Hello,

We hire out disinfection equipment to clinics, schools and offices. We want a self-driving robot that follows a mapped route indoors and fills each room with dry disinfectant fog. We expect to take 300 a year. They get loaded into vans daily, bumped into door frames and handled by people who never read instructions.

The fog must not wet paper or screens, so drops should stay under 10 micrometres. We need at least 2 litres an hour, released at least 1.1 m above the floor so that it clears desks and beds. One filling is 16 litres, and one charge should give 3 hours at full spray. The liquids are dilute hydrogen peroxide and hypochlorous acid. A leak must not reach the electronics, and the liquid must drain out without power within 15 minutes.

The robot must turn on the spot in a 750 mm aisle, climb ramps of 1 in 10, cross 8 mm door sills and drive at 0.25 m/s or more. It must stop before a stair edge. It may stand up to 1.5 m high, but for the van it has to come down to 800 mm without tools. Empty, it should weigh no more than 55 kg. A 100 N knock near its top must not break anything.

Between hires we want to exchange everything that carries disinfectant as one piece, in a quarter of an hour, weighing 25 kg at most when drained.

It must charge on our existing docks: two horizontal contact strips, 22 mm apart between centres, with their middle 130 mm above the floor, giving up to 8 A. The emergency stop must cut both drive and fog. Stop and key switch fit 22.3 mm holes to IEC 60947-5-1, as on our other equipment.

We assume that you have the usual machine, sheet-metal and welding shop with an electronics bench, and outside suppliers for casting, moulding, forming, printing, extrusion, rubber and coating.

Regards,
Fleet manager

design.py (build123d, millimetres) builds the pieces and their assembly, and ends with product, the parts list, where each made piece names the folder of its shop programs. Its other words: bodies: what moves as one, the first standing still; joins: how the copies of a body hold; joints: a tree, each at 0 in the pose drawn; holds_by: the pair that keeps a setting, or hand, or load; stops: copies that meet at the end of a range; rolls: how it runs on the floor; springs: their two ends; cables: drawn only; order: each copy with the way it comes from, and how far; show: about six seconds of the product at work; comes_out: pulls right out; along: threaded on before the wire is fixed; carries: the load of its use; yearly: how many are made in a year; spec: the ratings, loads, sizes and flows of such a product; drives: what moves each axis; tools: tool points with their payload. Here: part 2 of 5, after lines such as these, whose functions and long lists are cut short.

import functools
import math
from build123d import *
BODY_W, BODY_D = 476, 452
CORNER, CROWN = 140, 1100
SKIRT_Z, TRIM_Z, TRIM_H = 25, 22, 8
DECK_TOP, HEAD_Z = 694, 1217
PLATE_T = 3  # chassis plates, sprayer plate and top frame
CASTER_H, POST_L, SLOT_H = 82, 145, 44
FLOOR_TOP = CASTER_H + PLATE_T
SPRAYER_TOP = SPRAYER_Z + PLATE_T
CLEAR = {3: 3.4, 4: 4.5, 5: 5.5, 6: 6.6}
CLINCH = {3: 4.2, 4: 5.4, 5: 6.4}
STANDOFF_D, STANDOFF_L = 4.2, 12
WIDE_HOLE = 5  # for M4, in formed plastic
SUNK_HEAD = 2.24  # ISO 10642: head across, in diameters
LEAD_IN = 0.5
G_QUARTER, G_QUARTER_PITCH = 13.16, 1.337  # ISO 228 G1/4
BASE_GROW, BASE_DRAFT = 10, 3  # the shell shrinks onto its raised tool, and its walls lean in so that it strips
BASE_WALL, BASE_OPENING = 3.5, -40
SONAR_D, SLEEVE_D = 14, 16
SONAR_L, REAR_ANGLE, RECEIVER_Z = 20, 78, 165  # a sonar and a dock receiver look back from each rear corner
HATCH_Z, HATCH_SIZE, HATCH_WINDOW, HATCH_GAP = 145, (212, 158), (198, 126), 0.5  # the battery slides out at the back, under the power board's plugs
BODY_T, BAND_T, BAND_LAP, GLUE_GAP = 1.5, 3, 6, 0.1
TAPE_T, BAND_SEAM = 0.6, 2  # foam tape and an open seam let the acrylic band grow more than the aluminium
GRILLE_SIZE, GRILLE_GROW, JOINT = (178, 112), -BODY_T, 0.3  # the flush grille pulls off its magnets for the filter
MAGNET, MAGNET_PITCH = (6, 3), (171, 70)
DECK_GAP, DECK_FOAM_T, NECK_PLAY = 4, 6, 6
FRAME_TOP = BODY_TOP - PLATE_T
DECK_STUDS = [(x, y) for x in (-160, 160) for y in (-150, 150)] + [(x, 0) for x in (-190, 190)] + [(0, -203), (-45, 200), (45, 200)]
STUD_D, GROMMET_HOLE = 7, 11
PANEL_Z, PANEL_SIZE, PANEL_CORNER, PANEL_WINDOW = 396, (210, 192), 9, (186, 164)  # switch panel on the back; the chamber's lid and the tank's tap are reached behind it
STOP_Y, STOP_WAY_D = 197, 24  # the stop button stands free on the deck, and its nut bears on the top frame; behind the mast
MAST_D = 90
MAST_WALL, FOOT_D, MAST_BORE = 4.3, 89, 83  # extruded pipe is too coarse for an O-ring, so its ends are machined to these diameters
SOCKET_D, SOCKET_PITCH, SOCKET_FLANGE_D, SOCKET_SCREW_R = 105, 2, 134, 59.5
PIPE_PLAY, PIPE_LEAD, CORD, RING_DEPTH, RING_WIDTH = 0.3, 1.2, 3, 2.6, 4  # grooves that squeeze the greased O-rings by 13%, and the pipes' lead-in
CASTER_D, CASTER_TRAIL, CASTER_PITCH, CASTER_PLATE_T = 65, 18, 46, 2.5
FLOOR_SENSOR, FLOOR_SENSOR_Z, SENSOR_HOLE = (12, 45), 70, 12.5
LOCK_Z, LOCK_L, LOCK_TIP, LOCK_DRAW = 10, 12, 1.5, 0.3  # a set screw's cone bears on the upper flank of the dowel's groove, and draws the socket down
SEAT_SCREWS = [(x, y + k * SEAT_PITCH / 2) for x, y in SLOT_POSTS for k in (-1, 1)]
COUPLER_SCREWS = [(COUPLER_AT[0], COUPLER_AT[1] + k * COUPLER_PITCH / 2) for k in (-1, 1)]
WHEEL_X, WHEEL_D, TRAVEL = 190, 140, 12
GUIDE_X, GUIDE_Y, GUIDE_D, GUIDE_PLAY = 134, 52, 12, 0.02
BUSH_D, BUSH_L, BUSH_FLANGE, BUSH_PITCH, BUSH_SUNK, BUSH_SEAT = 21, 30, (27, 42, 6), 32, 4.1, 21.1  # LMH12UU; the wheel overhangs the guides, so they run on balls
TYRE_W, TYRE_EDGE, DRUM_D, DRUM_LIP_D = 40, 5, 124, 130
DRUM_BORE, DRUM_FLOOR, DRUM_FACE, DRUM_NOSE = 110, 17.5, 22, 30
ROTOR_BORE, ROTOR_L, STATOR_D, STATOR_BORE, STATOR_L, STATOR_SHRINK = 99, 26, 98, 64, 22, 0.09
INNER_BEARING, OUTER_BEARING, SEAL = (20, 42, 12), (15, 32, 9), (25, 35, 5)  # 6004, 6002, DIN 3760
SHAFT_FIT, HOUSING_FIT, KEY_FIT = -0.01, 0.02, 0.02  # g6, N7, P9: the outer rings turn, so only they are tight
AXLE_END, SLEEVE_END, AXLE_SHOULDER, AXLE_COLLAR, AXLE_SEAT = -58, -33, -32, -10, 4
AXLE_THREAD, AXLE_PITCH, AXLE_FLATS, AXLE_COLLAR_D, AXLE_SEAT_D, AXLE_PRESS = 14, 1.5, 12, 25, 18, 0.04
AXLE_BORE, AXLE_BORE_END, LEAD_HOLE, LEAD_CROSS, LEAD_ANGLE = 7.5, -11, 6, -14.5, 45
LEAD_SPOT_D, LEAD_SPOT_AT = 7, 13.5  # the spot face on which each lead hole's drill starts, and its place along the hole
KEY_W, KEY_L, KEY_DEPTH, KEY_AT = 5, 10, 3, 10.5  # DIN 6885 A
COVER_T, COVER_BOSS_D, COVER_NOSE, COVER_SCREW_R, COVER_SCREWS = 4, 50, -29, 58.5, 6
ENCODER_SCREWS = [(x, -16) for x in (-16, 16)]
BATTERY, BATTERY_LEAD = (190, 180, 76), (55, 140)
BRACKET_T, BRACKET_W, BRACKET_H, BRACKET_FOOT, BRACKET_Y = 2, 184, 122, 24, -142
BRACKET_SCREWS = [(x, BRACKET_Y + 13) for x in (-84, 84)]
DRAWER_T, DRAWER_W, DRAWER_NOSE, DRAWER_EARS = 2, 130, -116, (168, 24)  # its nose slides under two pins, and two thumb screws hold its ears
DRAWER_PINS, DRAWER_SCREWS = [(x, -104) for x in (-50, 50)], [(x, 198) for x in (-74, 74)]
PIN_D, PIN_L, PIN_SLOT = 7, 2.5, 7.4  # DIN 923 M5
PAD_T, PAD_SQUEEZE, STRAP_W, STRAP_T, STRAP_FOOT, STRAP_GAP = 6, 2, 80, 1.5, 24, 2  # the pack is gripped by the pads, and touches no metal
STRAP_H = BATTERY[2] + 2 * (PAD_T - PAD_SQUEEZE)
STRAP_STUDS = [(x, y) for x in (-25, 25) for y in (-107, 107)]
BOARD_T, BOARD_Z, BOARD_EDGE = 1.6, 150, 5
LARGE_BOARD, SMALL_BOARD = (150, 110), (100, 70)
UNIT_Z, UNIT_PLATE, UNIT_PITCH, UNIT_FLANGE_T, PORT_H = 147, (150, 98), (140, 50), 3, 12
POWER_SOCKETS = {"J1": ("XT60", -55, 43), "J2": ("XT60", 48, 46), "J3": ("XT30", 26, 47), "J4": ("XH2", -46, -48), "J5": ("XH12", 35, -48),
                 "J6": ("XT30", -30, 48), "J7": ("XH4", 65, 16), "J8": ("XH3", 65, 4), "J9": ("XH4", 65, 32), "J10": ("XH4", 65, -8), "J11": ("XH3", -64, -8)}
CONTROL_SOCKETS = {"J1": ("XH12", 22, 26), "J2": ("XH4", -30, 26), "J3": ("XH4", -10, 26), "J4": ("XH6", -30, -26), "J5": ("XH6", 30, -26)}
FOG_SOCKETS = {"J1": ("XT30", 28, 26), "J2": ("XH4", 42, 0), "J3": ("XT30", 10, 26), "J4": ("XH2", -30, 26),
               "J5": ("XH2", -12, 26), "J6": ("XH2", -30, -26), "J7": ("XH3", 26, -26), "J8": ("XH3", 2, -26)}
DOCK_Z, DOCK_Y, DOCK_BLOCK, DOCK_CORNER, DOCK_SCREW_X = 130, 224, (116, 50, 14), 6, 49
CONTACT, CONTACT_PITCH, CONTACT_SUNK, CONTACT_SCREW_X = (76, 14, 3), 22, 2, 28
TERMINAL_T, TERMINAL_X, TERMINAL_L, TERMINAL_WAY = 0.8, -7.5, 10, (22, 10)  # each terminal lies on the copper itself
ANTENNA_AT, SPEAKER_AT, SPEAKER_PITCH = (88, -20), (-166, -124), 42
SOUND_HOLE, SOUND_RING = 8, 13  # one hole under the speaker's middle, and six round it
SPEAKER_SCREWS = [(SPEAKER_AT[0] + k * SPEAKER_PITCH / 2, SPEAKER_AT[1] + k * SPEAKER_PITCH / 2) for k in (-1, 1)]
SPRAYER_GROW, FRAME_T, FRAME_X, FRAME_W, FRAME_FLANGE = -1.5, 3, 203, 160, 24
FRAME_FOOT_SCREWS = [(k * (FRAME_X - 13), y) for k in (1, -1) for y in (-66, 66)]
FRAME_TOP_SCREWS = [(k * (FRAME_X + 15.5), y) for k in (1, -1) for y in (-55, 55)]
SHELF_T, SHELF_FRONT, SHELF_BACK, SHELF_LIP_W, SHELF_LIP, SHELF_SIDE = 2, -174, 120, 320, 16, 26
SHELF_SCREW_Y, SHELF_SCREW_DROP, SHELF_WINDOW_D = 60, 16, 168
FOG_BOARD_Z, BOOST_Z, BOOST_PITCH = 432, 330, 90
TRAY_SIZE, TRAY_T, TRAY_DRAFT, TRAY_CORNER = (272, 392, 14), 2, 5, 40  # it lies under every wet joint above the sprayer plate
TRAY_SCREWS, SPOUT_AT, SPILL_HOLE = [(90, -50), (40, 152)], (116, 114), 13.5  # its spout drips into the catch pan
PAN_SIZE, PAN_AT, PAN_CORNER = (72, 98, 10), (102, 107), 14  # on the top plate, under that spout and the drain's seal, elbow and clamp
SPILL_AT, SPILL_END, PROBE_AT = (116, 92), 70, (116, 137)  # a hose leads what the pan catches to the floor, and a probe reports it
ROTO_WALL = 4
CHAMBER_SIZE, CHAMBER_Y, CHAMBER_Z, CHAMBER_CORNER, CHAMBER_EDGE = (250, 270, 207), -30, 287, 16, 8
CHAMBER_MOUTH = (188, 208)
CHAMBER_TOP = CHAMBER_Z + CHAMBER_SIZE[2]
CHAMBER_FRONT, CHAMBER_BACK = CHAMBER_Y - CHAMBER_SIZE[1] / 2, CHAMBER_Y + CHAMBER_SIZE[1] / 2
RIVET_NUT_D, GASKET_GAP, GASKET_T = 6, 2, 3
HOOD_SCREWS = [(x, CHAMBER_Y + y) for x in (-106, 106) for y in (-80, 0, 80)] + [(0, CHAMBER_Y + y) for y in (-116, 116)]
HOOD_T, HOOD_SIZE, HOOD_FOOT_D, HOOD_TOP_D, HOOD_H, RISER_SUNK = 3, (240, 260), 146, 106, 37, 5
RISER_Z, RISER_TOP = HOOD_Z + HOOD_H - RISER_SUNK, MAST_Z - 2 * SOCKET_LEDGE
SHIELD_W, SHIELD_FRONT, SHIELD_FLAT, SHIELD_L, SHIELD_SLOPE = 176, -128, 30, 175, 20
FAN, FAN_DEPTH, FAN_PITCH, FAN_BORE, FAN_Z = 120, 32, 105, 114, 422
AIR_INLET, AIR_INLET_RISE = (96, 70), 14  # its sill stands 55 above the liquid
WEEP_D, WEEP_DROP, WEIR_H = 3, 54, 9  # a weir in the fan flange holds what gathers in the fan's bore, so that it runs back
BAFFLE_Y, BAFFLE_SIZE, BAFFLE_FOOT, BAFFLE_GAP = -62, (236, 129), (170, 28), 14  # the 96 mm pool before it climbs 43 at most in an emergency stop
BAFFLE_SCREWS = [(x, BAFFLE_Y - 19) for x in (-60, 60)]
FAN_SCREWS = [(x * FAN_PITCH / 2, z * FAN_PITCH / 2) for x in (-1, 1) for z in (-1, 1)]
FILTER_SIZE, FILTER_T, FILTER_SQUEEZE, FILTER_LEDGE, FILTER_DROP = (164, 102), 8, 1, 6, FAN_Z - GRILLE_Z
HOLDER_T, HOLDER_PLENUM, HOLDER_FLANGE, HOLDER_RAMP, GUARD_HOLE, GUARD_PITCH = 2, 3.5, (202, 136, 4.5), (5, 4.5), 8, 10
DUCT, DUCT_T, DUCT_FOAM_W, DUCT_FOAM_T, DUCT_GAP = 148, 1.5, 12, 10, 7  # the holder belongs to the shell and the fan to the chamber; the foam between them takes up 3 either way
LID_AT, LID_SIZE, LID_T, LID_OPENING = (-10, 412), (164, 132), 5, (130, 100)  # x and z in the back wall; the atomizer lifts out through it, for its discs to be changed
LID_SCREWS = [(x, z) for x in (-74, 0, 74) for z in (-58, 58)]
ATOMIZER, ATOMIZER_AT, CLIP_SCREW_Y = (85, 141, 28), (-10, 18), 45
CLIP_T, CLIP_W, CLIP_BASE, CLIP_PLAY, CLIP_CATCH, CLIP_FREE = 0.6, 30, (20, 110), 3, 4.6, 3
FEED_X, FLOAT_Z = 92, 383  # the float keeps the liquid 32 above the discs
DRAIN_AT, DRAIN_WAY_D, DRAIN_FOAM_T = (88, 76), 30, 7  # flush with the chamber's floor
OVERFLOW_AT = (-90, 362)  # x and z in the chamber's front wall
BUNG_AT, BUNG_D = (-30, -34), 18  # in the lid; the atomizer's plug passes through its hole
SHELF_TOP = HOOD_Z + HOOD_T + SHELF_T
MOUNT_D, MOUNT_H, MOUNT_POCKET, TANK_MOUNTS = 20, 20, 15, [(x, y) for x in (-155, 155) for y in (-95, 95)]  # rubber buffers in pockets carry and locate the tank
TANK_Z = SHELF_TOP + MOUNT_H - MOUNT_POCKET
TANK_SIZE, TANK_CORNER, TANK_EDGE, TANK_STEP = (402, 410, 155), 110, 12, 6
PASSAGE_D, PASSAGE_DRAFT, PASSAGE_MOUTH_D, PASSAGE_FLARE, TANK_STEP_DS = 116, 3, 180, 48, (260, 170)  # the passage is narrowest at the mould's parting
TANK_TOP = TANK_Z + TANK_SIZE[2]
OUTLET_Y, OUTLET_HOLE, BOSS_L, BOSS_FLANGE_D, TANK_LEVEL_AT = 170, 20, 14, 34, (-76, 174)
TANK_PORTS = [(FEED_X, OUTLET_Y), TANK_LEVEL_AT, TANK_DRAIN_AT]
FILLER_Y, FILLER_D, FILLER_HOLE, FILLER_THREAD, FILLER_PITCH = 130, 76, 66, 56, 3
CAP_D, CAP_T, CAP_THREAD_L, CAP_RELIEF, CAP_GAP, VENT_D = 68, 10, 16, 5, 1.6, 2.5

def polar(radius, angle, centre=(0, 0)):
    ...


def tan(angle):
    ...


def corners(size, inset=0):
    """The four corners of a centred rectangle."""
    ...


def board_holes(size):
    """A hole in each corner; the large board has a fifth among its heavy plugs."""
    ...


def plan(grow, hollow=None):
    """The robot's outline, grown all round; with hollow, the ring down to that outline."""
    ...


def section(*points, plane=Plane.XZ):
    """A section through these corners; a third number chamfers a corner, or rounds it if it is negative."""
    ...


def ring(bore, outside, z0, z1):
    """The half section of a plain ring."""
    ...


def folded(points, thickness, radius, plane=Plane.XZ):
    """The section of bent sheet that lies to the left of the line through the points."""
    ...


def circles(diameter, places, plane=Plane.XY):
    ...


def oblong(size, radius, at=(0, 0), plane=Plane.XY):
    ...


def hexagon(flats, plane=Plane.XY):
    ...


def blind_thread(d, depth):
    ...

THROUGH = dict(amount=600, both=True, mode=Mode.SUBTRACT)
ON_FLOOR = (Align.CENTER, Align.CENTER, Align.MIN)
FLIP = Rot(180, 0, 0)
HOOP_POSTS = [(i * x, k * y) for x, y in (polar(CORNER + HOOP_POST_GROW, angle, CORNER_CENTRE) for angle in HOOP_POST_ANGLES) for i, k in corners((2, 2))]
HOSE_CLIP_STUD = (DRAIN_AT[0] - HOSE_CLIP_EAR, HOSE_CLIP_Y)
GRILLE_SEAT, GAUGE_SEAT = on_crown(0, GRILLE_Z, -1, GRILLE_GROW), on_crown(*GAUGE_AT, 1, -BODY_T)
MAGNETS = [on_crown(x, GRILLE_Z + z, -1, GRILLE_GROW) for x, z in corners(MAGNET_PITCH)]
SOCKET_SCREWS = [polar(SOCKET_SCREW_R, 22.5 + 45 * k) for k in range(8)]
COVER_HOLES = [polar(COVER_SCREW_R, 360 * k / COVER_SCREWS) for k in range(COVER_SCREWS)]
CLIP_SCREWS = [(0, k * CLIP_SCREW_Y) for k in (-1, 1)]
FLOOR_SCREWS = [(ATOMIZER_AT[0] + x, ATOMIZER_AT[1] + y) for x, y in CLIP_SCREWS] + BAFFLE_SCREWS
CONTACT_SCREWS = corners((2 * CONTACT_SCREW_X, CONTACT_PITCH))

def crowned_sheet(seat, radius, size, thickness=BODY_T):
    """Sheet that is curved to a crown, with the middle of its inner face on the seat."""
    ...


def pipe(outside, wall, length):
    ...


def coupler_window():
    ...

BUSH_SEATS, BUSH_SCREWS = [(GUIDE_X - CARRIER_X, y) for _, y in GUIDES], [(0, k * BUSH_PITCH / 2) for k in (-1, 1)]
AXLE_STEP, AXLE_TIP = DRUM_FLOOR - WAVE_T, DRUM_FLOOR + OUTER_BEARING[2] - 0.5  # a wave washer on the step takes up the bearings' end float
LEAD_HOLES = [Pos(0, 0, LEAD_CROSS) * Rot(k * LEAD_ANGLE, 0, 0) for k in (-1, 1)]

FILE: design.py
def axle_section(stock=0):
    """Thread, bearing seat, collar, seat for the stator hub, bearing seat; the leads' bore opens at the thread. The seats may carry stock for grinding."""
    inner, seat, outer = ((d + stock) / 2 for d in (INNER_BEARING[0] + SHAFT_FIT, AXLE_SEAT_D + AXLE_PRESS, OUTER_BEARING[0] + SHAFT_FIT))
    thread, collar, end, lead = AXLE_THREAD / 2, AXLE_COLLAR_D / 2, AXLE_TIP, LEAD_IN + stock / 2
    return section((AXLE_BORE / 2, AXLE_END, LEAD_IN), (thread, AXLE_END, 1), (thread, AXLE_SHOULDER), (inner, AXLE_SHOULDER, lead), (inner, AXLE_COLLAR),
                   (collar, AXLE_COLLAR), (collar, AXLE_SEAT), (seat, AXLE_SEAT), (seat, AXLE_STEP, lead), (outer, AXLE_STEP), (outer, end, lead), (0, end),
                   (0, AXLE_BORE_END + AXLE_BORE / 2 / tan(59)), (AXLE_BORE / 2, AXLE_BORE_END))


def keyway():
    with BuildSketch(Plane.YZ.offset(AXLE_SEAT_D / 2 - KEY_DEPTH)) as slot:
        with Locations((0, KEY_AT)):
            SlotOverall(KEY_L, KEY_W - KEY_FIT, rotation=90)
    return slot.sketch


def make_axle():
    with BuildPart() as axle:
        revolve(axle_section(), Axis.Z)
        with Locations(*[(0, k * (AXLE_FLATS / 2 + 2), AXLE_END) for k in (-1, 1)]):
            Box(AXLE_THREAD, 4, AXLE_SHOULDER - AXLE_END, align=ON_FLOOR, mode=Mode.SUBTRACT)
        extrude(keyway(), KEY_W, mode=Mode.SUBTRACT)
        with Locations(*LEAD_HOLES):
            Cylinder(LEAD_HOLE / 2, AXLE_COLLAR_D, align=ON_FLOOR, mode=Mode.SUBTRACT)
            with Locations((0, 0, LEAD_SPOT_AT)):
                Cylinder(LEAD_SPOT_D / 2, AXLE_COLLAR_D, align=ON_FLOOR, mode=Mode.SUBTRACT)
    return axle.part


def make_seal_sleeve():
    """The lip seal runs on it, and the axle nut clamps carrier, sleeve and bearing against the collar."""
    bore, r, end = INNER_BEARING[0] / 2 + 0.025, SEAL[0] / 2, AXLE_COLLAR - INNER_BEARING[2]
    with BuildPart() as sleeve:
        revolve(section((bore, SLEEVE_END), (r, SLEEVE_END, 0.3), (r, end, LEAD_IN), (bore, end, 0.3)), Axis.Z)
    return sleeve.part


HUB_BOSS_D, HUB_FACE, HUB_END, KEYWAY_TO = 32, STATOR_L / 2 + 2, DRUM_FLOOR - 1.5, AXLE_SEAT_D / 2 + KEY_W - KEY_DEPTH + 0.3


def stator_hub_section(stock=0):
    """The bore may carry stock for the reamer."""
    r, bore, end, lead = (STATOR_BORE + STATOR_SHRINK) / 2, (AXLE_SEAT_D - stock) / 2, HUB_END, LEAD_IN + stock / 2
    return section((bore, AXLE_SEAT, lead), (r, AXLE_SEAT, LEAD_IN), (r, STATOR_L / 2), (r + 2, STATOR_L / 2), (r + 2, HUB_FACE), (HUB_BOSS_D / 2, HUB_FACE), (HUB_BOSS_D / 2, end, LEAD_IN), (bore, end, lead))


def make_stator_hub():
    with BuildPart() as hub:
        revolve(stator_hub_section(), Axis.Z)
        with Locations((KEYWAY_TO / 2, 0, 0)):
            Box(KEYWAY_TO, KEY_W, 2 * DRUM_FACE, mode=Mode.SUBTRACT)
        extrude(circles(3, ENCODER_SCREWS), **THROUGH)  # tapped M3
    return hub.part


COVER_THREAD = 9


def drum_section():
    r, lip, bore, seat, half = DRUM_D / 2, DRUM_LIP_D / 2, DRUM_BORE / 2, (OUTER_BEARING[1] - HOUSING_FIT) / 2, TYRE_W / 2
    shoulder = DRUM_FLOOR + OUTER_BEARING[2]
    return section((bore, -half, LEAD_IN), (r, -half, LEAD_IN), (r, half), (lip, half), (lip, DRUM_FACE, LEAD_IN), (seat + 10, DRUM_FACE), (seat + 5, DRUM_NOSE), (0, DRUM_NOSE),
                   (0, shoulder + 1), (seat - 2, shoulder + 1), (seat - 2, shoulder), (seat, shoulder), (seat, DRUM_FLOOR, LEAD_IN), (bore - 3, DRUM_FLOOR), (bore - 3, ROTOR_L / 2), (bore, ROTOR_L / 2))


def make_hub_drum():
    with BuildPart() as drum:
        revolve(drum_section(), Axis.Z)
        with Locations(*[Pos(x, y, -TYRE_W / 2) * FLIP for x, y in COVER_HOLES]):
            add(blind_thread(3, COVER_THREAD), mode=Mode.SUBTRACT)
    return drum.part


def cover_section():
    lip, spigot, boss, seat, seal, face = DRUM_LIP_D / 2, DRUM_BORE / 2 - 0.02, COVER_BOSS_D / 2, (INNER_BEARING[1] - HOUSING_FIT) / 2, SEAL[1] / 2, -TYRE_W / 2
    shoulder = AXLE_COLLAR - INNER_BEARING[2]
    return section((seal, COVER_NOSE, LEAD_IN), (seal + 6, COVER_NOSE), (seal + 11, face - COVER_T), (lip, face - COVER_T, LEAD_IN), (lip, face), (spigot, face), (spigot, face + 2, LEAD_IN),
                   (boss, face + 2), (boss, AXLE_COLLAR), (seat, AXLE_COLLAR, LEAD_IN), (seat, shoulder), (seal, shoulder))


def make_hub_cover():
    with BuildPart() as cover:
        revolve(cover_section(), Axis.Z)
        extrude(circles(CLEAR[3], COVER_HOLES), **THROUGH)
    return cover.part


def make_tyre():
    r, half = WHEEL_D / 2, TYRE_W / 2
    with BuildPart() as tyre:
        revolve(section((DRUM_D / 2, -half), (r, -half, -TYRE_EDGE), (r, half, -TYRE_EDGE), (DRUM_D / 2, half)), Axis.Z)
    return tyre.part


# ================================================================ Battery, electronics and charging contacts

def make_battery_strap():
    y, end = BATTERY[1] / 2 + STRAP_GAP, BATTERY[1] / 2 + STRAP_GAP + STRAP_FOOT
    with BuildPart() as strap:
        extrude(folded([(-end, 0), (-y, 0), (-y, STRAP_H), (y, STRAP_H), (y, 0), (end, 0)], STRAP_T, STRAP_T, Plane.YZ), STRAP_W / 2, both=True)
        extrude(oblong((STRAP_W, 2 * end), 5), 2 * STRAP_H, mode=Mode.INTERSECT)
        extrude(circles(CLEAR[4], STRAP_STUDS), **THROUGH)
    return strap.part


def make_battery_pad():
    with BuildPart() as pad:
        extrude(oblong((STRAP_W, BATTERY[1] - 10), 5), PAD_T)
    return pad.part


def make_board_bracket():
    """A wall whose face lies on y = 0, with its foot toward +y. It carries the computer on that side and the control board on the other."""
    with BuildPart() as bracket:
        extrude(folded([(-BRACKET_T, BRACKET_H), (-BRACKET_T, 0), (BRACKET_FOOT - BRACKET_T, 0)], BRACKET_T, BRACKET_T, Plane.YZ), BRACKET_W / 2, both=True)
        fillet(bracket.edges().filter_by(Axis.Y).group_by(Axis.Z)[-1] + bracket.edges().filter_by(Axis.Z).group_by(Axis.Y)[-1], 4)
        extrude(circles(CLINCH[4], [(x, y - BRACKET_Y) for x, y in BRACKET_SCREWS]), 10, mode=Mode.SUBTRACT)
        extrude(circles(CLINCH[4], [(x, z + UNIT_Z - FLOOR_TOP) for x, z in corners(UNIT_PITCH)], Plane.XZ), **THROUGH)
        extrude(circles(STANDOFF_D, [(x, z + BOARD_Z - FLOOR_TOP) for x, z in board_holes(SMALL_BOARD)], Plane.XZ), **THROUGH)
    return bracket.part


def make_battery_drawer():
    """The battery rides on its floor; its back wall carries the charging contacts, and is its handle."""
    z, slot = DOCK_Z - FLOOR_TOP, PIN_SLOT / 2
    with BuildPart() as drawer:
        extrude(folded([(DRAWER_NOSE, 0), (DOCK_Y, 0), (DOCK_Y, z + DOCK_BLOCK[1] / 2 + 4)], DRAWER_T, DRAWER_T, Plane.YZ), DRAWER_W / 2, both=True)
        fillet(drawer.edges().filter_by(Axis.Y).group_by(Axis.Z)[-1] + drawer.edges().filter_by(Axis.Z).group_by(Axis.Y)[0], 4)
        extrude(oblong(DRAWER_EARS, 4, (0, DRAWER_SCREWS[0][1])), DRAWER_T)
        for x, y in DRAWER_PINS:  # flared slots
            half = [(slot + 3, DRAWER_NOSE), (slot, DRAWER_NOSE + 5), (slot, y + slot + 1, -3)]
            extrude(section(*[(x + dx, *rest) for dx, *rest in half], *[(x - dx, *rest) for dx, *rest in half[::-1]], plane=Plane.XY), **THROUGH)
        extrude(circles(CLEAR[4], DRAWER_SCREWS), **THROUGH)
        extrude(circles(4, STRAP_STUDS), **THROUGH)  # for pressed-in studs
        extrude(circles(CLINCH[4], [(k * DOCK_SCREW_X, z) for k in (-1, 1)], Plane.XZ), **THROUGH)
        extrude(oblong((CONTACT[0], CONTACT_PITCH + 18), 5, (0, z), Plane.XZ), **THROUGH)
    return drawer.part


CONTACTS = [(0, k * CONTACT_PITCH / 2) for k in (-1, 1)]
DOCK_SCREWS, DOCK_SCREW_SEAT, DOCK_COUNTERBORE = [(k * DOCK_SCREW_X, 0) for k in (-1, 1)], 9, 8


def contact_pocket(at):
    return oblong((CONTACT[0] + 0.4, CONTACT[1] + 0.4), 4.2, at, Plane.XY.offset(DOCK_BLOCK[2]))


def terminal_way(at):
    return oblong(TERMINAL_WAY, 4, at)


def make_contact_block():
    with BuildPart() as block:
        extrude(oblong(DOCK_BLOCK, DOCK_CORNER), DOCK_BLOCK[2])
        for at in CONTACTS:
            extrude(contact_pocket(at), -CONTACT_SUNK, mode=Mode.SUBTRACT)
            extrude(terminal_way(at), **THROUGH)
        extrude(circles(CLEAR[3], CONTACT_SCREWS), **THROUGH)
        with Locations(*[(x, y, DOCK_BLOCK[2]) for x, y in DOCK_SCREWS]):
            CounterBoreHole(CLEAR[4] / 2, DOCK_COUNTERBORE / 2, DOCK_BLOCK[2] - DOCK_SCREW_SEAT)
    return block.part


def make_charging_contact():
    with BuildPart() as contact:
        extrude(oblong(CONTACT, 4), CONTACT[2])
        with Locations(*[(k * CONTACT_SCREW_X, 0, CONTACT[2]) for k in (-1, 0, 1)]):
            CounterSinkHole(CLEAR[3] / 2, 3 * SUNK_HEAD / 2, CONTACT[2], 90)
    return contact.part


BOARD_CORNER, BOARD_HOLE = 3, 3.2
POWER_PINS = {"XT60": (4.5, 7.2), "XT30": (1.8, 5)}  # hole and pitch


def bare_board(size, sockets):
    with BuildPart() as board:
        extrude(oblong(size, BOARD_CORNER), BOARD_T)
        extrude(circles(BOARD_HOLE, board_holes(size)), **THROUGH)
        for (hole, pitch), x, y in ((POWER_PINS[kind], x, y) for kind, x, y in sockets.values() if kind in POWER_PINS):
            extrude(circles(hole, [(x - pitch / 2, y), (x + pitch / 2, y)]), **THROUGH)
    return board.part


def make_power_board():
    return bare_board(LARGE_BOARD, POWER_SOCKETS)


def make_control_board():
    return bare_board(SMALL_BOARD, CONTROL_SOCKETS)


def make_fog_board():
    return bare_board(SMALL_BOARD, FOG_SOCKETS)


# ================================================================ Upper frame

SOUND_HOLES = [SPEAKER_AT, *[polar(SOUND_RING, 60 * k, SPEAKER_AT) for k in range(6)]]


def make_sprayer_plate():
    with BuildPart() as plate:
        extrude(plan(SPRAYER_GROW), PLATE_T, dir=(0, 0, 1))
        extrude(circles(CLEAR[5], SEAT_SCREWS), **THROUGH)
        extrude(circles(CLEAR[4], HOOP_POSTS), **THROUGH)
        extrude(circles(CLINCH[5], FRAME_FOOT_SCREWS), **THROUGH)
        extrude(circles(CLINCH[4], TRAY_SCREWS), **THROUGH)
        extrude(circles(3, SPEAKER_SCREWS), **THROUGH)  # for pressed-in studs
        extrude(circles(4, [HOSE_CLIP_STUD]), **THROUGH)
        extrude(circles(SOUND_HOLE, SOUND_HOLES), **THROUGH)  # the voice leaves through the lidar slot
        extrude(coupler_window(), **THROUGH)
        extrude(circles(CLINCH[3], COUPLER_SCREWS), **THROUGH)
        extrude(circles(DRAIN_WAY_D, [DRAIN_AT]), **THROUGH)
        extrude(circles(SPILL_HOLE, [SPOUT_AT]), **THROUGH)
    return plate.part


SHELF_SCREW_Z = SHELF_TOP - SHELF_SCREW_DROP


def make_side_frame():
    """A web with its foot turned in and its head turned out."""
    height = FRAME_TOP - SPRAYER_TOP
    with BuildPart() as frame:
        extrude(folded([(-FRAME_FLANGE, 0), (FRAME_T, 0), (FRAME_T, height - FRAME_T), (FRAME_FLANGE, height - FRAME_T)], FRAME_T, FRAME_T), FRAME_W / 2, both=True)
        extrude(oblong((2 * FRAME_FLANGE, FRAME_W), 6), height, mode=Mode.INTERSECT)
        extrude(circles(CLEAR[5], [(x - FRAME_X, y) for x, y in FRAME_FOOT_SCREWS[:2]]), **THROUGH)
        extrude(circles(CLINCH[5], [(x - FRAME_X, y) for x, y in FRAME_TOP_SCREWS[:2]]), **THROUGH)
        extrude(circles(CLEAR[5], [(k * SHELF_SCREW_Y, SHELF_SCREW_Z - SPRAYER_TOP) for k in (-1, 1)], Plane.YZ), **THROUGH)
        extrude(circles(STANDOFF_D, [(y, z + FOG_BOARD_Z - SPRAYER_TOP) for y, z in board_holes(SMALL_BOARD)], Plane.YZ), **THROUGH)
        extrude(circles(CLINCH[4], [(k * BOOST_PITCH / 2, BOOST_Z - SPRAYER_TOP) for k in (-1, 1)], Plane.YZ), **THROUGH)
        extrude(oblong((FRAME_W - 70, TANK_SIZE[2] - 40), 20, (0, (TANK_Z + TANK_TOP) / 2 - SPRAYER_TOP), Plane.YZ), **THROUGH)
    return frame.part


def make_shelf():
    """A pan with its top at z = 0: the chamber hangs under it and the tank sits on it."""
    x, side, lip, t = FRAME_X, FRAME_W / 2, SHELF_LIP_W / 2, SHELF_T
    half = [(lip, SHELF_FRONT + 2 * t), (lip, SHELF_FRONT + 8), (x - 8, -side), (x - 2 * t, -side), (x - 2 * t, side), (x - 8, side), (lip, SHELF_BACK - 8), (lip, SHELF_BACK - 2 * t)]
    with BuildPart() as shelf:
        extrude(section(*half, *[(-a, b) for a, b in half[::-1]], plane=Plane.XY), t, dir=(0, 0, -1))
        extrude(folded([(x, -SHELF_SIDE), (x, 0), (-x, 0), (-x, -SHELF_SIDE)], t, t), side, both=True)
        extrude(folded([(SHELF_BACK, -SHELF_LIP), (SHELF_BACK, 0), (SHELF_FRONT, 0), (SHELF_FRONT, -SHELF_LIP)], t, t, Plane.YZ), lip, both=True)
        extrude(circles(SHELF_WINDOW_D, [(0, 0)]), **THROUGH)
        extrude(circles(WIDE_HOLE, HOOD_SCREWS), **THROUGH)
        extrude(circles(CLEAR[6], TANK_MOUNTS), **THROUGH)
        extrude(circles(CLINCH[5], [(k * SHELF_SCREW_Y, -SHELF_SCREW_DROP) for k in (-1, 1)], Plane.YZ), **THROUGH)
    return shelf.part


def make_top_frame():
    """Welded into the top of the body shell: a rim, and a cross that carries the outlet socket."""
    with BuildPart() as frame:
        extrude(plan(-BODY_T - GLUE_GAP), PLATE_T, dir=(0, 0, 1))
        for i, k in corners((2, 2)):
            window = [(72, 62, -15), (196, 36, -15), (196, 105, -15), (125, 130, -15), (125, 190, -15), (72, 190, -15)]
            extrude(section(*[(i * x, k * y, r) for x, y, r in window], plane=Plane.XY), **THROUGH)
        extrude(circles(SOCKET_D + 0.5, [(0, 0)]), **THROUGH)
        extrude(circles(FILLER_D + NECK_PLAY, [(0, FILLER_Y)]), **THROUGH)
        extrude(circles(CLINCH[4], SOCKET_SCREWS), **THROUGH)
        extrude(circles(CLEAR[5] + 0.5, FRAME_TOP_SCREWS), **THROUGH)
        extrude(circles(GROMMET_HOLE, DECK_STUDS), **THROUGH)
        extrude(circles(STOP_WAY_D, [(0, STOP_Y)]), **THROUGH)
    return frame.part


@functools.cache
def tray_form(size, corner, inset, above=0):
    """A tray's outer face, or the face that far inside it."""
    grow = above * tan(TRAY_DRAFT) - inset
    with BuildPart() as form:
        rim = oblong([s + 2 * grow for s in size], corner + grow, plane=Plane.XY.offset(size[2] + above))
        extrude(rim, size[2] + above - inset, dir=(0, 0, -1), taper=TRAY_DRAFT)
        fillet(form.edges().group_by(Axis.Z)[0], 6 - inset)
    return form.part

def make_drip_tray():
    with BuildPart() as tray:
        add(tray_form(TRAY_SIZE, TRAY_CORNER, 0))
        add(tray_form(TRAY_SIZE, TRAY_CORNER, TRAY_T, 5), mode=Mode.SUBTRACT)
        extrude(circles(CLEAR[4], TRAY_SCREWS), **THROUGH)
        extrude(circles(DRAIN_WAY_D, [DRAIN_AT]), **THROUGH)
        extrude(circles(SPILL_HOLE, [SPOUT_AT]), **THROUGH)
    return tray.part


PAN_HOLES = [(d, (x - PAN_AT[0], y - PAN_AT[1])) for d, (x, y) in ((SPILL_HOLE, SPILL_AT), (SENSOR_HOLE, PROBE_AT))]


def make_catch_pan():
    """Its outlet and the leak probe clamp it to the top plate."""
    with BuildPart() as pan:
        add(tray_form(PAN_SIZE, PAN_CORNER, 0))
        add(tray_form(PAN_SIZE, PAN_CORNER, TRAY_T, 5), mode=Mode.SUBTRACT)
        for diameter, place in PAN_HOLES:
            extrude(circles(diameter, [place]), **THROUGH)
    return pan.part


def make_drain_gasket():
    """Squeezed between tray and chamber, round the drain's boss: it shuts the drain's way through the tray."""
    return pipe(BOSS_FLANGE_D + 20, 10, DRAIN_FOAM_T)


# ================================================================ Fog unit

@functools.cache
def chamber_form(inset):
    """The chamber's outer face, or the face that far inside it."""
    with BuildPart() as form:
        extrude(oblong([s - 2 * inset for s in CHAMBER_SIZE], CHAMBER_CORNER - inset, (0, CHAMBER_Y), Plane.XY.offset(CHAMBER_Z + inset)), CHAMBER_SIZE[2] - 2 * inset)
        fillet(form.edges().group_by(Axis.Z)[0] + form.edges().group_by(Axis.Z)[-1], CHAMBER_EDGE - inset)
    return form.part


def chamber_mouth():
    return oblong(CHAMBER_MOUTH, 14, (0, CHAMBER_Y), Plane.XY.offset(CHAMBER_TOP))


# Places on the chamber's outer faces, with their z axes pointing out
FAN_SEAT = Pos(0, CHAMBER_FRONT, FAN_Z) * Rot(90, 0, 0)
FLOAT_PORT, DRAIN_PORT = Pos(FEED_X, CHAMBER_BACK, FLOAT_Z) * Rot(-90, 0, 0), Pos(*DRAIN_AT, CHAMBER_Z) * FLIP
LID_SEAT = Pos(LID_AT[0], CHAMBER_BACK, LID_AT[1]) * Rot(-90, 0, 0)
OVERFLOW_PORT = Pos(OVERFLOW_AT[0], CHAMBER_FRONT, OVERFLOW_AT[1]) * Rot(90, 0, 0)
RIVET_NUTS = [Pos(x, y, CHAMBER_TOP) for x, y in HOOD_SCREWS] + [FAN_SEAT * Pos(x, y) for x, y in FAN_SCREWS] + [LID_SEAT * Pos(x, y) for x, y in LID_SCREWS]
FLOOR_PORTS = [Pos(x, y, CHAMBER_Z) * FLIP for x, y in FLOOR_SCREWS]
CHAMBER_HOLES = [(21.5, [FLOAT_PORT]), (OUTLET_HOLE, [DRAIN_PORT, OVERFLOW_PORT]), (RIVET_NUT_D, RIVET_NUTS), (CLEAR[4], FLOOR_PORTS), (WEEP_D, [FAN_SEAT * Pos(0, -WEEP_DROP)])]
DUCT_SEAT = FAN_SEAT * Pos(0, 0, GASKET_GAP + FAN_DEPTH)
HOLDER_SEAT = DUCT_SEAT * Pos(0, 0, DUCT_T + DUCT_GAP)


def air_inlet():
    return oblong(AIR_INLET, 32, (0, AIR_INLET_RISE), Plane(FAN_SEAT))


def lid_opening(plane=Plane.XY):
    return oblong(LID_OPENING, 14, plane=plane)


def make_fog_chamber():
    with BuildPart() as chamber:
        add(chamber_form(0))
        add(chamber_form(ROTO_WALL), mode=Mode.SUBTRACT)
        for opening in (chamber_mouth(), air_inlet(), lid_opening(Plane(LID_SEAT))):
            extrude(opening, -2 * ROTO_WALL, mode=Mode.SUBTRACT)
        for diameter, places in CHAMBER_HOLES:
            with Locations(*places):
                Cylinder(diameter / 2, 2 * ROTO_WALL + 1, mode=Mode.SUBTRACT)
    return chamber.part


def make_slosh_baffle():
    """Parts the pool in two; the levels even out through the gaps beside its foot."""
    with BuildPart() as baffle:
        extrude(folded([(BAFFLE_Y - BAFFLE_FOOT[1], 0), (BAFFLE_Y, 0), (BAFFLE_Y, BAFFLE_SIZE[1])], HOOD_T, 2 * HOOD_T, Plane.YZ), BAFFLE_SIZE[0] / 2, both=True)
        for k in (-1, 1):
            extrude(oblong((BAFFLE_SIZE[0] - BAFFLE_FOOT[0], 2 * BAFFLE_GAP), 4, (k * BAFFLE_SIZE[0] / 2, 0), Plane.XZ), **THROUGH)
        extrude(circles(CLEAR[4], BAFFLE_SCREWS), **THROUGH)
    return baffle.part


def make_atomizer_clip():
    """Two spring arms catch over the atomizer's edges; they are bent further than they sit, and press with 22 N."""
    x, knee = ATOMIZER[0] / 2 + CLIP_PLAY + CLIP_T, ATOMIZER[2] - 4
    arm = [(x, 0), (x, knee), (x - CLIP_CATCH, knee + CLIP_CATCH + 1), (x, knee + 2 * CLIP_CATCH + 4)]
    with BuildPart() as clip:
        extrude(folded([(-a, z) for a, z in arm[::-1]] + arm, CLIP_T, 4 * CLIP_T), CLIP_W / 2, both=True)
        extrude(oblong(CLIP_BASE, 5), CLIP_T)
        extrude(circles(CLEAR[4], CLIP_SCREWS), **THROUGH)
    return clip.part


def make_chamber_lid():
    with BuildPart() as lid:
        extrude(oblong(LID_SIZE, 8), LID_T)
        extrude(circles(WIDE_HOLE, LID_SCREWS), **THROUGH)
        extrude(circles(BUNG_D, [BUNG_AT]), **THROUGH)
    return lid.part


def make_lid_gasket():
    with BuildPart() as gasket:
        extrude(oblong(LID_SIZE, 8), GASKET_T)
        extrude(lid_opening(), **THROUGH)
        extrude(circles(9.5, LID_SCREWS), **THROUGH)
    return gasket.part


def hood_outline():
    return oblong(HOOD_SIZE, 12, (0, CHAMBER_Y))


def hood_section(lift):
    """The half section of all that lies under the hood, or under the face that far above its underside."""
    slope = math.atan2(HOOD_H, (HOOD_FOOT_D - HOOD_TOP_D) / 2)
    out = lift * math.tan(slope / 2)
    return section((0, -10), (HOOD_SIZE[0], -10), (HOOD_SIZE[0], lift), (HOOD_FOOT_D / 2 + out, lift, lift - 2 * HOOD_T - 1), (HOOD_TOP_D / 2 + out, HOOD_H + lift, -4 - lift), (0, HOOD_H + lift))


def make_hood():
    with BuildPart() as hood:
        revolve(hood_section(HOOD_T), Axis.Z)
        revolve(hood_section(0), Axis.Z, mode=Mode.SUBTRACT)
        extrude(hood_outline(), 2 * HOOD_H, mode=Mode.INTERSECT)
        extrude(circles(FOOT_D + 2 * GLUE_GAP, [(0, 0)]), **THROUGH)
        extrude(circles(WIDE_HOLE, HOOD_SCREWS), **THROUGH)
    return hood.part


RISER_ENDS = (RISER_SUNK + HOOD_T, 28)  # turned lengths: in the hood and in the socket


def make_riser():
    r, bore, end, top = MAST_D / 2, MAST_D / 2 - MAST_WALL, FOOT_D / 2, RISER_TOP - RISER_Z
    low, high = RISER_ENDS[0], top - RISER_ENDS[1]
    with BuildPart() as tube:
        revolve(section((bore, 0), (end, 0, LEAD_IN), (end, low), (r, low), (r, high), (end, high), (end, top, PIPE_LEAD), (bore, top)), Axis.Z)
    return tube.part


def make_drop_shield():
    """Hangs under the hood: it turns the fan's air down onto the liquid, and large drops run back off it."""
    knee = (SHIELD_FRONT + SHIELD_FLAT, 0)
    with BuildPart() as shield:
        extrude(folded([polar(SHIELD_L, -SHIELD_SLOPE, knee), knee, (SHIELD_FRONT, 0)], HOOD_T, 2 * HOOD_T, Plane.YZ), SHIELD_W / 2, both=True)
    return shield.part


def make_hood_gasket():
    with BuildPart() as gasket:
        extrude(oblong([s - 2 * CHAMBER_EDGE for s in CHAMBER_SIZE], 10, (0, CHAMBER_Y)), GASKET_T)
        extrude(chamber_mouth(), **THROUGH)
        extrude(circles(9.5, HOOD_SCREWS), **THROUGH)
    return gasket.part


def make_fan_gasket():
    with BuildPart() as gasket:
        extrude(oblong((FAN + 4, FAN + 4), 6), GASKET_T)
        extrude(circles(FAN_BORE, [(0, 0)]), **THROUGH)
        extrude(circles(9.5, FAN_SCREWS), **THROUGH)
    return gasket.part


def make_fan_flange():
    """Lies on the fan's inlet with its weir at the bottom, and carries the duct gasket."""
    with BuildPart() as flange:
        extrude(oblong((DUCT, DUCT), 12), DUCT_T)
        with BuildSketch() as inlet:
            Circle(FAN_BORE / 2)
            with Locations((0, -FAN_BORE / 2)):
                Rectangle(FAN_BORE, 2 * WEIR_H, mode=Mode.SUBTRACT)
            fillet(inlet.vertices().group_by(Axis.Y)[0], 6)
        extrude(**THROUGH)
        extrude(circles(CLEAR[4], FAN_SCREWS), **THROUGH)
    return flange.part


def make_duct_gasket():
    outside = DUCT - 2
    with BuildPart() as gasket:
        extrude(oblong((outside, outside), 12), DUCT_FOAM_T)
        extrude(oblong([outside - 2 * DUCT_FOAM_W] * 2, 4), **THROUGH)
    return gasket.part


def make_filter_holder():
    """Bonded behind the shell's window: a seat for the grille, a pocket for the foam, a plenum, and the fan's finger guard. A ramp leads its back over the duct gasket."""
    middle, ledge, pocket = (0, -FILTER_DROP), HOLDER_T + HOLDER_PLENUM, [s - 2 * FILTER_SQUEEZE for s in FILTER_SIZE]
    grid = [((i + k % 2 / 2) * GUARD_PITCH, k * GUARD_PITCH * tan(60) / 2) for i in range(-6, 7) for k in range(-6, 7)]
    grille, *magnets = (HOLDER_SEAT.inverse() * place for place in (GRILLE_SEAT, *MAGNETS))
    back, foot = TAPE_T + HOLDER_FLANGE[2], -FILTER_DROP - pocket[1] / 2 - HOLDER_T
    with BuildPart() as holder:
        extrude(oblong((DUCT, DUCT), 12), ledge + HOLDER_T)
        extrude(oblong([s + 2 * HOLDER_T for s in pocket], 4 + HOLDER_T, middle), ledge + FILTER_T - 1)
        for size, thickness in ((HOLDER_FLANGE, HOLDER_FLANGE[2]), (GRILLE_SIZE, back)):
            add(crowned_sheet(grille * Pos(0, 0, -back), CROWN + GRILLE_GROW - back, size, thickness))
        extrude(section((foot, 0), (foot + HOLDER_RAMP[0], 0), (foot, HOLDER_RAMP[1]), plane=Plane.YZ), **THROUGH)
        extrude(oblong(pocket, 4, middle, Plane.XY.offset(ledge)), 2 * FILTER_T, mode=Mode.SUBTRACT)
        extrude(oblong([s - 2 * FILTER_LEDGE for s in pocket], 4, middle, Plane.XY.offset(HOLDER_T)), HOLDER_PLENUM, mode=Mode.SUBTRACT)
        extrude(circles(FAN_BORE, [(0, 0)], Plane.XY.offset(HOLDER_T)), HOLDER_PLENUM, mode=Mode.SUBTRACT)
        extrude(circles(GUARD_HOLE, [p for p in grid if math.hypot(*p) < (FAN_BORE - GUARD_HOLE) / 2]), HOLDER_T, mode=Mode.SUBTRACT)
        with Locations(*magnets):
            Cylinder(MAGNET[0] / 2 + GLUE_GAP, 2 * MAGNET[1], mode=Mode.SUBTRACT)
    return holder.part


def make_air_filter():
    with BuildPart() as foam:
        extrude(oblong(FILTER_SIZE, 4 + FILTER_SQUEEZE), FILTER_T)
    return foam.part


def mount_pocket(inset):
    r, top = MOUNT_D / 2 + 1.5 + inset, MOUNT_POCKET + inset
    with BuildPart() as pocket:
        revolve(section((0, -5), (26, -5), (26, inset), (r + 1.5, inset, inset - 7), (r, top, -2 - inset), (0, top)), Axis.Z)
    return pocket.part


@functools.cache
def tank_form(inset):
    """The tank's outer face, or the face that far inside it. The riser passes through its middle; a step in top and bottom stiffens them."""
    height, r = TANK_SIZE[2], PASSAGE_D / 2
    low, high = (d / 2 for d in TANK_STEP_DS)
    below, above = (r + abs(z - height / 2) * tan(PASSAGE_DRAFT) for z in (PASSAGE_FLARE, height - TANK_STEP))
    with BuildSketch(Plane.XZ) as passage:
        add(section((0, -20), (low + 30, -20), (low + 30, -TANK_STEP), (low + 2 * TANK_STEP, -TANK_STEP), (low - 2 * TANK_STEP, TANK_STEP, -10), (PASSAGE_MOUTH_D / 2, TANK_STEP, -TANK_EDGE),
                    (below, PASSAGE_FLARE, -20), (r, height / 2), (above, height - TANK_STEP, -TANK_EDGE), (high - TANK_STEP, height - TANK_STEP, -10), (high + TANK_STEP, height + TANK_STEP), (0, height + TANK_STEP), plane=Plane.XY))
        if inset:
            offset(amount=inset)
            split(bisect_by=Plane.YZ)
    with BuildPart() as form:
        extrude(oblong([s - 2 * inset for s in TANK_SIZE], TANK_CORNER - inset, plane=Plane.XY.offset(inset)), height - 2 * inset)
        fillet(form.edges().group_by(Axis.Z)[0] + form.edges().group_by(Axis.Z)[-1], TANK_EDGE - inset)
        revolve(passage.sketch, Axis.Z, mode=Mode.SUBTRACT)
        with Locations(*TANK_MOUNTS):
            add(mount_pocket(inset), mode=Mode.SUBTRACT)
    return form.part


def make_tank():
    with BuildPart() as tank:
        add(tank_form(0))
        add(tank_form(ROTO_WALL), mode=Mode.SUBTRACT)
        extrude(circles(FILLER_HOLE, [(0, FILLER_Y)], Plane.XY.offset(TANK_SIZE[2])), -2 * ROTO_WALL, mode=Mode.SUBTRACT)
        extrude(circles(OUTLET_HOLE, TANK_PORTS), 2 * ROTO_WALL, mode=Mode.SUBTRACT)
    return tank.part


NECK_H = DECK_TOP - TANK_TOP
CAP_SEAT = NECK_H - CAP_T - CAP_GAP


def make_filler_neck():
    """Spin-welded into the tank; its mouth is flush with the deck."""
    r, spigot, mouth, thread = FILLER_D / 2, FILLER_HOLE / 2 - 0.05, CAP_D / 2 + 0.5, FILLER_THREAD / 2
    with BuildPart() as neck:
        revolve(section((thread, -ROTO_WALL), (spigot, -ROTO_WALL, 1), (spigot, 0), (r + 4, 0), (r + 4, 3), (r, 3), (r, NECK_H, LEAD_IN), (mouth, NECK_H, LEAD_IN),
                        (mouth, CAP_SEAT), (thread, CAP_SEAT)), Axis.Z)
    return neck.part


GRIP_POCKET, GRIP_DEPTH, GRIP_Y = (40, 18), 7, 13


def cap_section():
    r, thread, shoulder = CAP_D / 2, FILLER_THREAD / 2, -CAP_T - CAP_GAP
    return section((0, 0), (r, 0, 1), (r, -CAP_T), (thread + 2, -CAP_T), (thread + 2, shoulder), (thread - 2, shoulder), (thread - 2, shoulder - CAP_RELIEF),
                   (thread, shoulder - CAP_RELIEF), (thread, shoulder - CAP_THREAD_L, 2), (0, shoulder - CAP_THREAD_L))


def finger_pocket(side):
    return oblong(GRIP_POCKET, 8, (0, side * GRIP_Y))


def make_filler_cap():
    """Two finger pockets leave a grip; a fine hole lets air into the tank."""
    with BuildPart() as cap:
        revolve(cap_section(), Axis.Z)
        for k in (-1, 1):
            extrude(finger_pocket(k), -GRIP_DEPTH, mode=Mode.SUBTRACT)
        extrude(circles(VENT_D, [(0, GRIP_Y)]), **THROUGH)
    return cap.part


def make_outlet_boss():
    """Spin-welded into tank and chamber, flush inside; G1/4 through."""
    spigot, flange = OUTLET_HOLE / 2 - 0.05, BOSS_FLANGE_D / 2
    with BuildPart() as boss:
        revolve(section((G_QUARTER / 2, ROTO_WALL), (spigot, ROTO_WALL, LEAD_IN), (spigot, 0), (flange, 0), (flange, -3), (13, -3), (13, -BOSS_L, LEAD_IN), (G_QUARTER / 2, -BOSS_L)), Axis.Z)
    return boss.part


# ================================================================ Standard parts

HEX_KEY = {3: 2, 4: 2.5, 5: 3, 6: 4}


def make_button_screw(d, length):  # ISO 7380
    r, high = {3: 2.85, 4: 3.8, 5: 4.75, 6: 5.25}[d], 0.55 * d
    with BuildPart() as screw:
        revolve(section((0, -length), (d / 2, -length, 0.4), (d / 2, 0), (r, 0), (r, 0.2 * high), (0.75 * r, 0.7 * high), (0.45 * r, high), (0, high)), Axis.Z)
        extrude(hexagon(HEX_KEY[d], Plane.XY.offset(high)), -0.6 * high, mode=Mode.SUBTRACT)
    return screw.part


def make_cap_screw(d, length):  # ISO 4762
    r = {4: 3.5, 6: 5}[d]
    with BuildPart() as screw:
        revolve(section((0, -length), (d / 2, -length, 0.4), (d / 2, 0), (r, 0), (r, d, 0.4), (0, d)), Axis.Z)
        extrude(hexagon(d - 1, Plane.XY.offset(d)), -d / 2, mode=Mode.SUBTRACT)
    return screw.part


def make_sunk_screw(d, length):  # ISO 10642
    r = d * SUNK_HEAD / 2
    with BuildPart() as screw:
        revolve(section((0, -length), (d / 2, -length, 0.4), (d / 2, d / 2 - r), (r, 0), (0, 0)), Axis.Z)
        extrude(hexagon(HEX_KEY[d]), -0.4 * d, mode=Mode.SUBTRACT)
    return screw.part


def make_set_screw():  # ISO 4027 M6, with its tip at the origin
    with BuildPart() as screw:
        revolve(section((0, 0), (LOCK_TIP / 2, 0), (3, 3 - LOCK_TIP / 2), (3, LOCK_L, LEAD_IN), (0, LOCK_L)), Axis.Z)
        extrude(hexagon(3, Plane.XY.offset(LOCK_L)), -3.5, mode=Mode.SUBTRACT)
    return screw.part


def make_thumb_screw():
    with BuildPart() as screw:
        revolve(section((0, -12), (2, -12, 0.4), (2, 0), (4, 0), (4, 3), (6, 3), (6, 9, 0.6), (0, 9)), Axis.Z)
    return screw.part


def make_drawer_pin():  # DIN 923
    with BuildPart() as pin:
        revolve(section((0, -7), (2.5, -7, 0.4), (2.5, 0), (PIN_D / 2, 0), (PIN_D / 2, PIN_L), (5.5, PIN_L), (5.5, PIN_L + 2.7, 0.4), (0, PIN_L + 2.7)), Axis.Z)
        with Locations((0, 0, PIN_L + 2.7)):
            Box(12, 1.2, 2.6, mode=Mode.SUBTRACT)
    return pin.part


def make_nut(d, flats, height):
    with BuildPart() as nut:
        extrude(hexagon(flats), height)
        Hole(d / 2)
    return nut.part


def make_washer(bore, outside, thickness):
    return pipe(outside, (outside - bore) / 2, thickness)


def make_clinch_nut(d):
    r, high = {3: (3.15, 1.5), 4: (3.95, 2), 5: (4.35, 2)}[d]
    with BuildPart() as nut:
        revolve(section((d / 2, -0.9), (CLINCH[d] / 2, -0.9), (CLINCH[d] / 2, 0), (r, 0), (r, high), (d / 2, high)), Axis.Z)
    return nut.part


def make_rivet_nut():
    """Closed M4 rivet nut; its head keeps a gasket from being crushed."""
    with BuildPart() as nut:
        revolve(section((2, GASKET_GAP), (4.5, GASKET_GAP), (4.5, 0), (RIVET_NUT_D / 2, 0), (RIVET_NUT_D / 2, -14, LEAD_IN), (0, -14), (0, -13), (2, -13)), Axis.Z)
    return nut.part


def make_hatch_nut():
    """M4 rivet nut with a thin head."""
    with BuildPart() as nut:
        revolve(section((2, HATCH_GAP), (3.5, HATCH_GAP), (3.5, 0), (RIVET_NUT_D / 2, 0), (RIVET_NUT_D / 2, -10, LEAD_IN), (2, -10)), Axis.Z)
    return nut.part


def make_stud(d, length):
    with BuildPart() as stud:
        revolve(section((0, 0), (d / 2, 0), (d / 2, length, 0.4), (0, length)), Axis.Z)
    return stud.part


def make_ring_terminal():
    with BuildPart() as terminal:
        with BuildSketch():
            Circle(3.5)
            Rectangle(-TERMINAL_X, 4, align=(Align.MAX, Align.CENTER))
            Circle(1.6, mode=Mode.SUBTRACT)
        extrude(amount=TERMINAL_T)
        extrude(circles(4.4, [(TERMINAL_X, 0)]), TERMINAL_L)
    return terminal.part


def make_band_tape():
    with BuildPart() as tape:
        extrude(plan(TAPE_T, 0), BAND_LAP, dir=(0, 0, 1))
        with Locations((0, BODY_D / 2, 0)):
            Box(BAND_SEAM, 20, BAND_LAP, align=ON_FLOOR, mode=Mode.SUBTRACT)
    return tape.part


def make_holder_tape():
    """Strips round the grille's window."""
    with BuildPart() as tape:
        add(crowned_sheet(Pos(0, 0, -TAPE_T), CROWN + GRILLE_GROW - TAPE_T, HOLDER_FLANGE, TAPE_T))
        extrude(oblong([s + 2 for s in GRILLE_SIZE], PANEL_CORNER + 1), **THROUGH)
    return tape.part


def make_o_ring(bore, cord):
    with BuildPart() as o_ring:
        Torus((bore + cord) / 2, cord / 2)
    return o_ring.part


def make_bearing_ring(size, outer):
    bore, outside, width = size
    race, play = bore + (outside - bore) * 0.32, 0.1 * outer
    with BuildPart() as bearing:
        revolve(ring(race + play, outside, 0, width) if outer else ring(bore, race, 0, width), Axis.Z)
        revolve(ring(race - 1, race + 1 + play, (width - 3 - play) / 2, (width + 3 + play) / 2), Axis.Z, mode=Mode.SUBTRACT if outer else Mode.ADD)
    return bearing.part


def make_key():
    with BuildPart() as key:
        with BuildSketch(Plane.YZ):
            SlotOverall(KEY_L, KEY_W, rotation=90)
        extrude(amount=KEY_W)
    return key.part


def make_bush():
    """Linear ball bushing; its flange bears at z = 0."""
    with BuildPart() as bush:
        extrude(circles(BUSH_FLANGE[1], [(0, 0)]), -BUSH_FLANGE[2])
        Box(BUSH_FLANGE[0], BUSH_FLANGE[1], BUSH_L, mode=Mode.INTERSECT)
        revolve(section((0, 0), (BUSH_D / 2, 0), (BUSH_D / 2, BUSH_L - BUSH_FLANGE[2], LEAD_IN), (0, BUSH_L - BUSH_FLANGE[2])), Axis.Z)
        extrude(circles(GUIDE_D + 0.04, [(0, 0)]), **THROUGH)
        with Locations(*[Pos(x, y, -BUSH_FLANGE[2]) * FLIP for x, y in BUSH_SCREWS]):
            CounterBoreHole(CLEAR[4] / 2, 3.75, BUSH_SUNK, BUSH_FLANGE[2])
    return bush.part


def make_grommet(bore, hole, high=1.5):
    r = hole / 2
    with BuildPart() as grommet:
        revolve(section((bore / 2, -1.5), (r + 1, -1.5, 0.7), (r + 1, 0), (r, 0), (r, PLATE_T), (r + 2, PLATE_T), (r + 2, PLATE_T + high, 0.7), (bore / 2, PLATE_T + high)), Axis.Z)
    return grommet.part


def make_tank_mount():
    with BuildPart() as mount:
        revolve(section((0, -12), (3, -12, 0.6), (3, 0), (MOUNT_D / 2, 0), (MOUNT_D / 2, MOUNT_H, -2), (0, MOUNT_H)), Axis.Z)
    return mount.part


def make_lead_bung():
    """Slit to its bore, so that it wraps a lead that has its plug on; the slit is pressed shut."""
    r = BUNG_D / 2 + 0.2
    with BuildPart() as bung:
        revolve(section((2.5, -LID_T - 4), (r - 1, -LID_T - 4), (r, -LID_T - 1), (r, 0), (r + 3, 0), (r + 3, 3, 0.7), (2.5, 3)), Axis.Z)
    return bung.part


CLIP_FOOT, CLIP_BARB = (12, 14, 2), 0.6


def make_pipe_clip(bore, rise, screw_x=None, latched=False):
    """It stands on z = 0 with its axis along y, and is open at the top unless it is latched."""
    r, mouth = bore / 2, bore / 2 - CLIP_BARB
    lip = rise + math.sqrt(r * r - mouth * mouth) + 0.5
    with BuildPart() as clip:
        with BuildSketch(Plane.XZ):
            Rectangle(CLIP_FOOT[0], rise, align=(Align.CENTER, Align.MIN))
            with Locations((0, rise)):
                Circle(r + 1.5)
                Circle(r, mode=Mode.SUBTRACT)
            if screw_x:
                Rectangle(screw_x + CLIP_FOOT[0] / 2, CLIP_FOOT[2], align=(Align.MIN, Align.MIN))
            if not latched:
                Polygon((-mouth, rise), (mouth, rise), (mouth, lip), (mouth + r, lip + r), (-mouth - r, lip + r), (-mouth, lip), align=None, mode=Mode.SUBTRACT)
        extrude(amount=CLIP_FOOT[1] / 2, both=True)
        if screw_x is not None:
            with Locations((screw_x, 0, rise)):
                CounterBoreHole(CLEAR[4] / 2, 4.25, rise - CLIP_FOOT[2], rise)
    return clip.part


def make_edge_trim():
    """U-section rubber, clipped on the skirt's edge."""
    with BuildPart() as trim:
        extrude(plan(BASE_GROW + 0.8, BASE_GROW - BASE_WALL - 1.5), TRIM_H, dir=(0, 0, 1))
        extrude(plan(BASE_GROW - 0.1, BASE_GROW - BASE_WALL + 0.1).moved(Pos(0, 0, SKIRT_Z - TRIM_Z)), TRIM_H, dir=(0, 0, 1), mode=Mode.SUBTRACT)
    return trim.part


# ================================================================ Bought units

def make_sonar():
    with BuildPart() as sonar:
        revolve(section((0, 0), (SONAR_D / 2 - 2, 0), (SONAR_D / 2 - 2, 0.6), (SONAR_D / 2, 0.6), (SONAR_D / 2, -SONAR_L, 1), (0, -SONAR_L)), Axis.Z)
    return sonar.part


def make_dock_receiver():
    with BuildPart() as receiver:
        revolve(section((0, 0.6), (SONAR_D / 2, 0.6, LEAD_IN), (SONAR_D / 2, -SONAR_L, 1), (0, -SONAR_L)), Axis.Z)
    return receiver.part


def make_floor_sensor():
    r, length = FLOOR_SENSOR[0] / 2, FLOOR_SENSOR[1]
    with BuildPart() as sensor:
        revolve(section((0, 1), (r - 2, 1), (r - 2, 0), (r, 0, LEAD_IN), (r, length, LEAD_IN), (0, length)), Axis.Z)
    return sensor.part


STEM_L, PROBE_HEAD = 20, (22, 2)


def make_leak_probe():  # its two electrodes reach down beside its seal, to half a millimetre above the pan's floor
    r, head = FLOOR_SENSOR[0] / 2, PROBE_HEAD[0] / 2
    with BuildPart() as probe:
        revolve(section((0, -STEM_L), (r, -STEM_L, LEAD_IN), (r, 0), (head, 0), (head, PROBE_HEAD[1], LEAD_IN), (0, PROBE_HEAD[1])), Axis.Z)
        extrude(circles(2, [(k * (head - 1.5), 0) for k in (-1, 1)]), 0.5 - SEAL_GAP)
    return probe.part


def make_sonar_sleeve():
    r = SLEEVE_D / 2 + 0.2
    with BuildPart() as sleeve:
        revolve(section((SONAR_D / 2 - 0.1, 0.8), (r + 0.6, 0.8, 0.4), (r + 0.6, 0), (r, 0), (r, -4), (r + 0.5, -4.5), (r, -8),
                        (r, -10, 0.8), (SONAR_D / 2 - 0.1, -10)), Axis.Z)
    return sleeve.part


RACE_TOP, RACE_Z = CASTER_H - 8, CASTER_H - 14


def make_caster_plate():
    with BuildPart() as plate:
        extrude(oblong((60, 60), 6, plane=Plane.XY.offset(CASTER_H)), -CASTER_PLATE_T)
        revolve(section((0, CASTER_H - 1), (20, CASTER_H - 1), (20, RACE_TOP, 1.5), (5, RACE_TOP), (5, RACE_Z), (8, RACE_Z), (8, RACE_Z - 2, 0.8), (0, RACE_Z - 2)), Axis.Z)
        extrude(circles(CLEAR[5], corners((CASTER_PITCH, CASTER_PITCH))), **THROUGH)
    return plate.part


def make_caster_fork():
    axle = (CASTER_TRAIL, CASTER_D / 2)
    with BuildPart() as fork:
        revolve(section((5.05, RACE_Z + 0.05), (22, RACE_Z + 0.05), (22, RACE_TOP - 0.05, 1.5), (5.05, RACE_TOP - 0.05)), Axis.Z)
        for x in (-13.5, 11):
            extrude(section((-16, RACE_Z + 1), (axle[0] - 7, axle[1] - 8, -6), (axle[0] + 9, axle[1] - 8, -6), (axle[0] + 9, axle[1] + 8), (16, RACE_Z + 1), plane=Plane.YZ.offset(x)), 2.5, dir=(1, 0, 0))
        extrude(circles(8, [axle], Plane.YZ), 15.5, both=True)
    return fork.part


def make_caster_wheel():
    r = CASTER_D / 2
    with BuildPart() as wheel:
        revolve(section((4.03, -10.9), (8, -10.9), (9, -7), (r - 8, -7), (r - 7, -10), (r, -10, -4), (r, 10, -4), (r - 7, 10), (r - 8, 7), (9, 7), (8, 10.9), (4.03, 10.9)), Axis.Z)
    return wheel.part


def make_stator():  # 18 wound teeth, and the terminal of the three phases
    with BuildPart() as stator:
        with BuildSketch():
            Circle(STATOR_D / 2)
            Circle(STATOR_BORE / 2, mode=Mode.SUBTRACT)
            with PolarLocations(STATOR_D / 2, 18, start_angle=10):
                Rectangle(22, 2.5, mode=Mode.SUBTRACT)
        extrude(amount=STATOR_L / 2, both=True)
        with PolarLocations(41.5, 18):
            Box(10, 10, STATOR_L + 9)
        with Locations((0, STATOR_BORE / 2 - 2.5, -1)):
            Box(12, 7, 8)
    return stator.part


def make_rotor():  # steel ring with 20 magnets
    with BuildPart() as rotor:
        with BuildSketch():
            Circle((DRUM_BORE - GLUE_GAP) / 2)
            Circle(ROTOR_BORE / 2, mode=Mode.SUBTRACT)
            with PolarLocations(ROTOR_BORE / 2, 20):
                Rectangle(5, 2, mode=Mode.SUBTRACT)
        extrude(amount=ROTOR_L / 2, both=True)
    return rotor.part


def make_shaft_seal():
    bore, outside, width = SEAL[0] / 2, SEAL[1] / 2, SEAL[2]
    with BuildPart() as seal:
        revolve(section((bore + 1, 0), (outside, 0), (outside, width, 0.4), (outside - 1.2, width), (outside - 1.2, 1.4), (bore + 2, 1.4), (bore + 1.6, width - 0.6), (bore, width - 1), (bore, width - 2)), Axis.Z)
    return seal.part
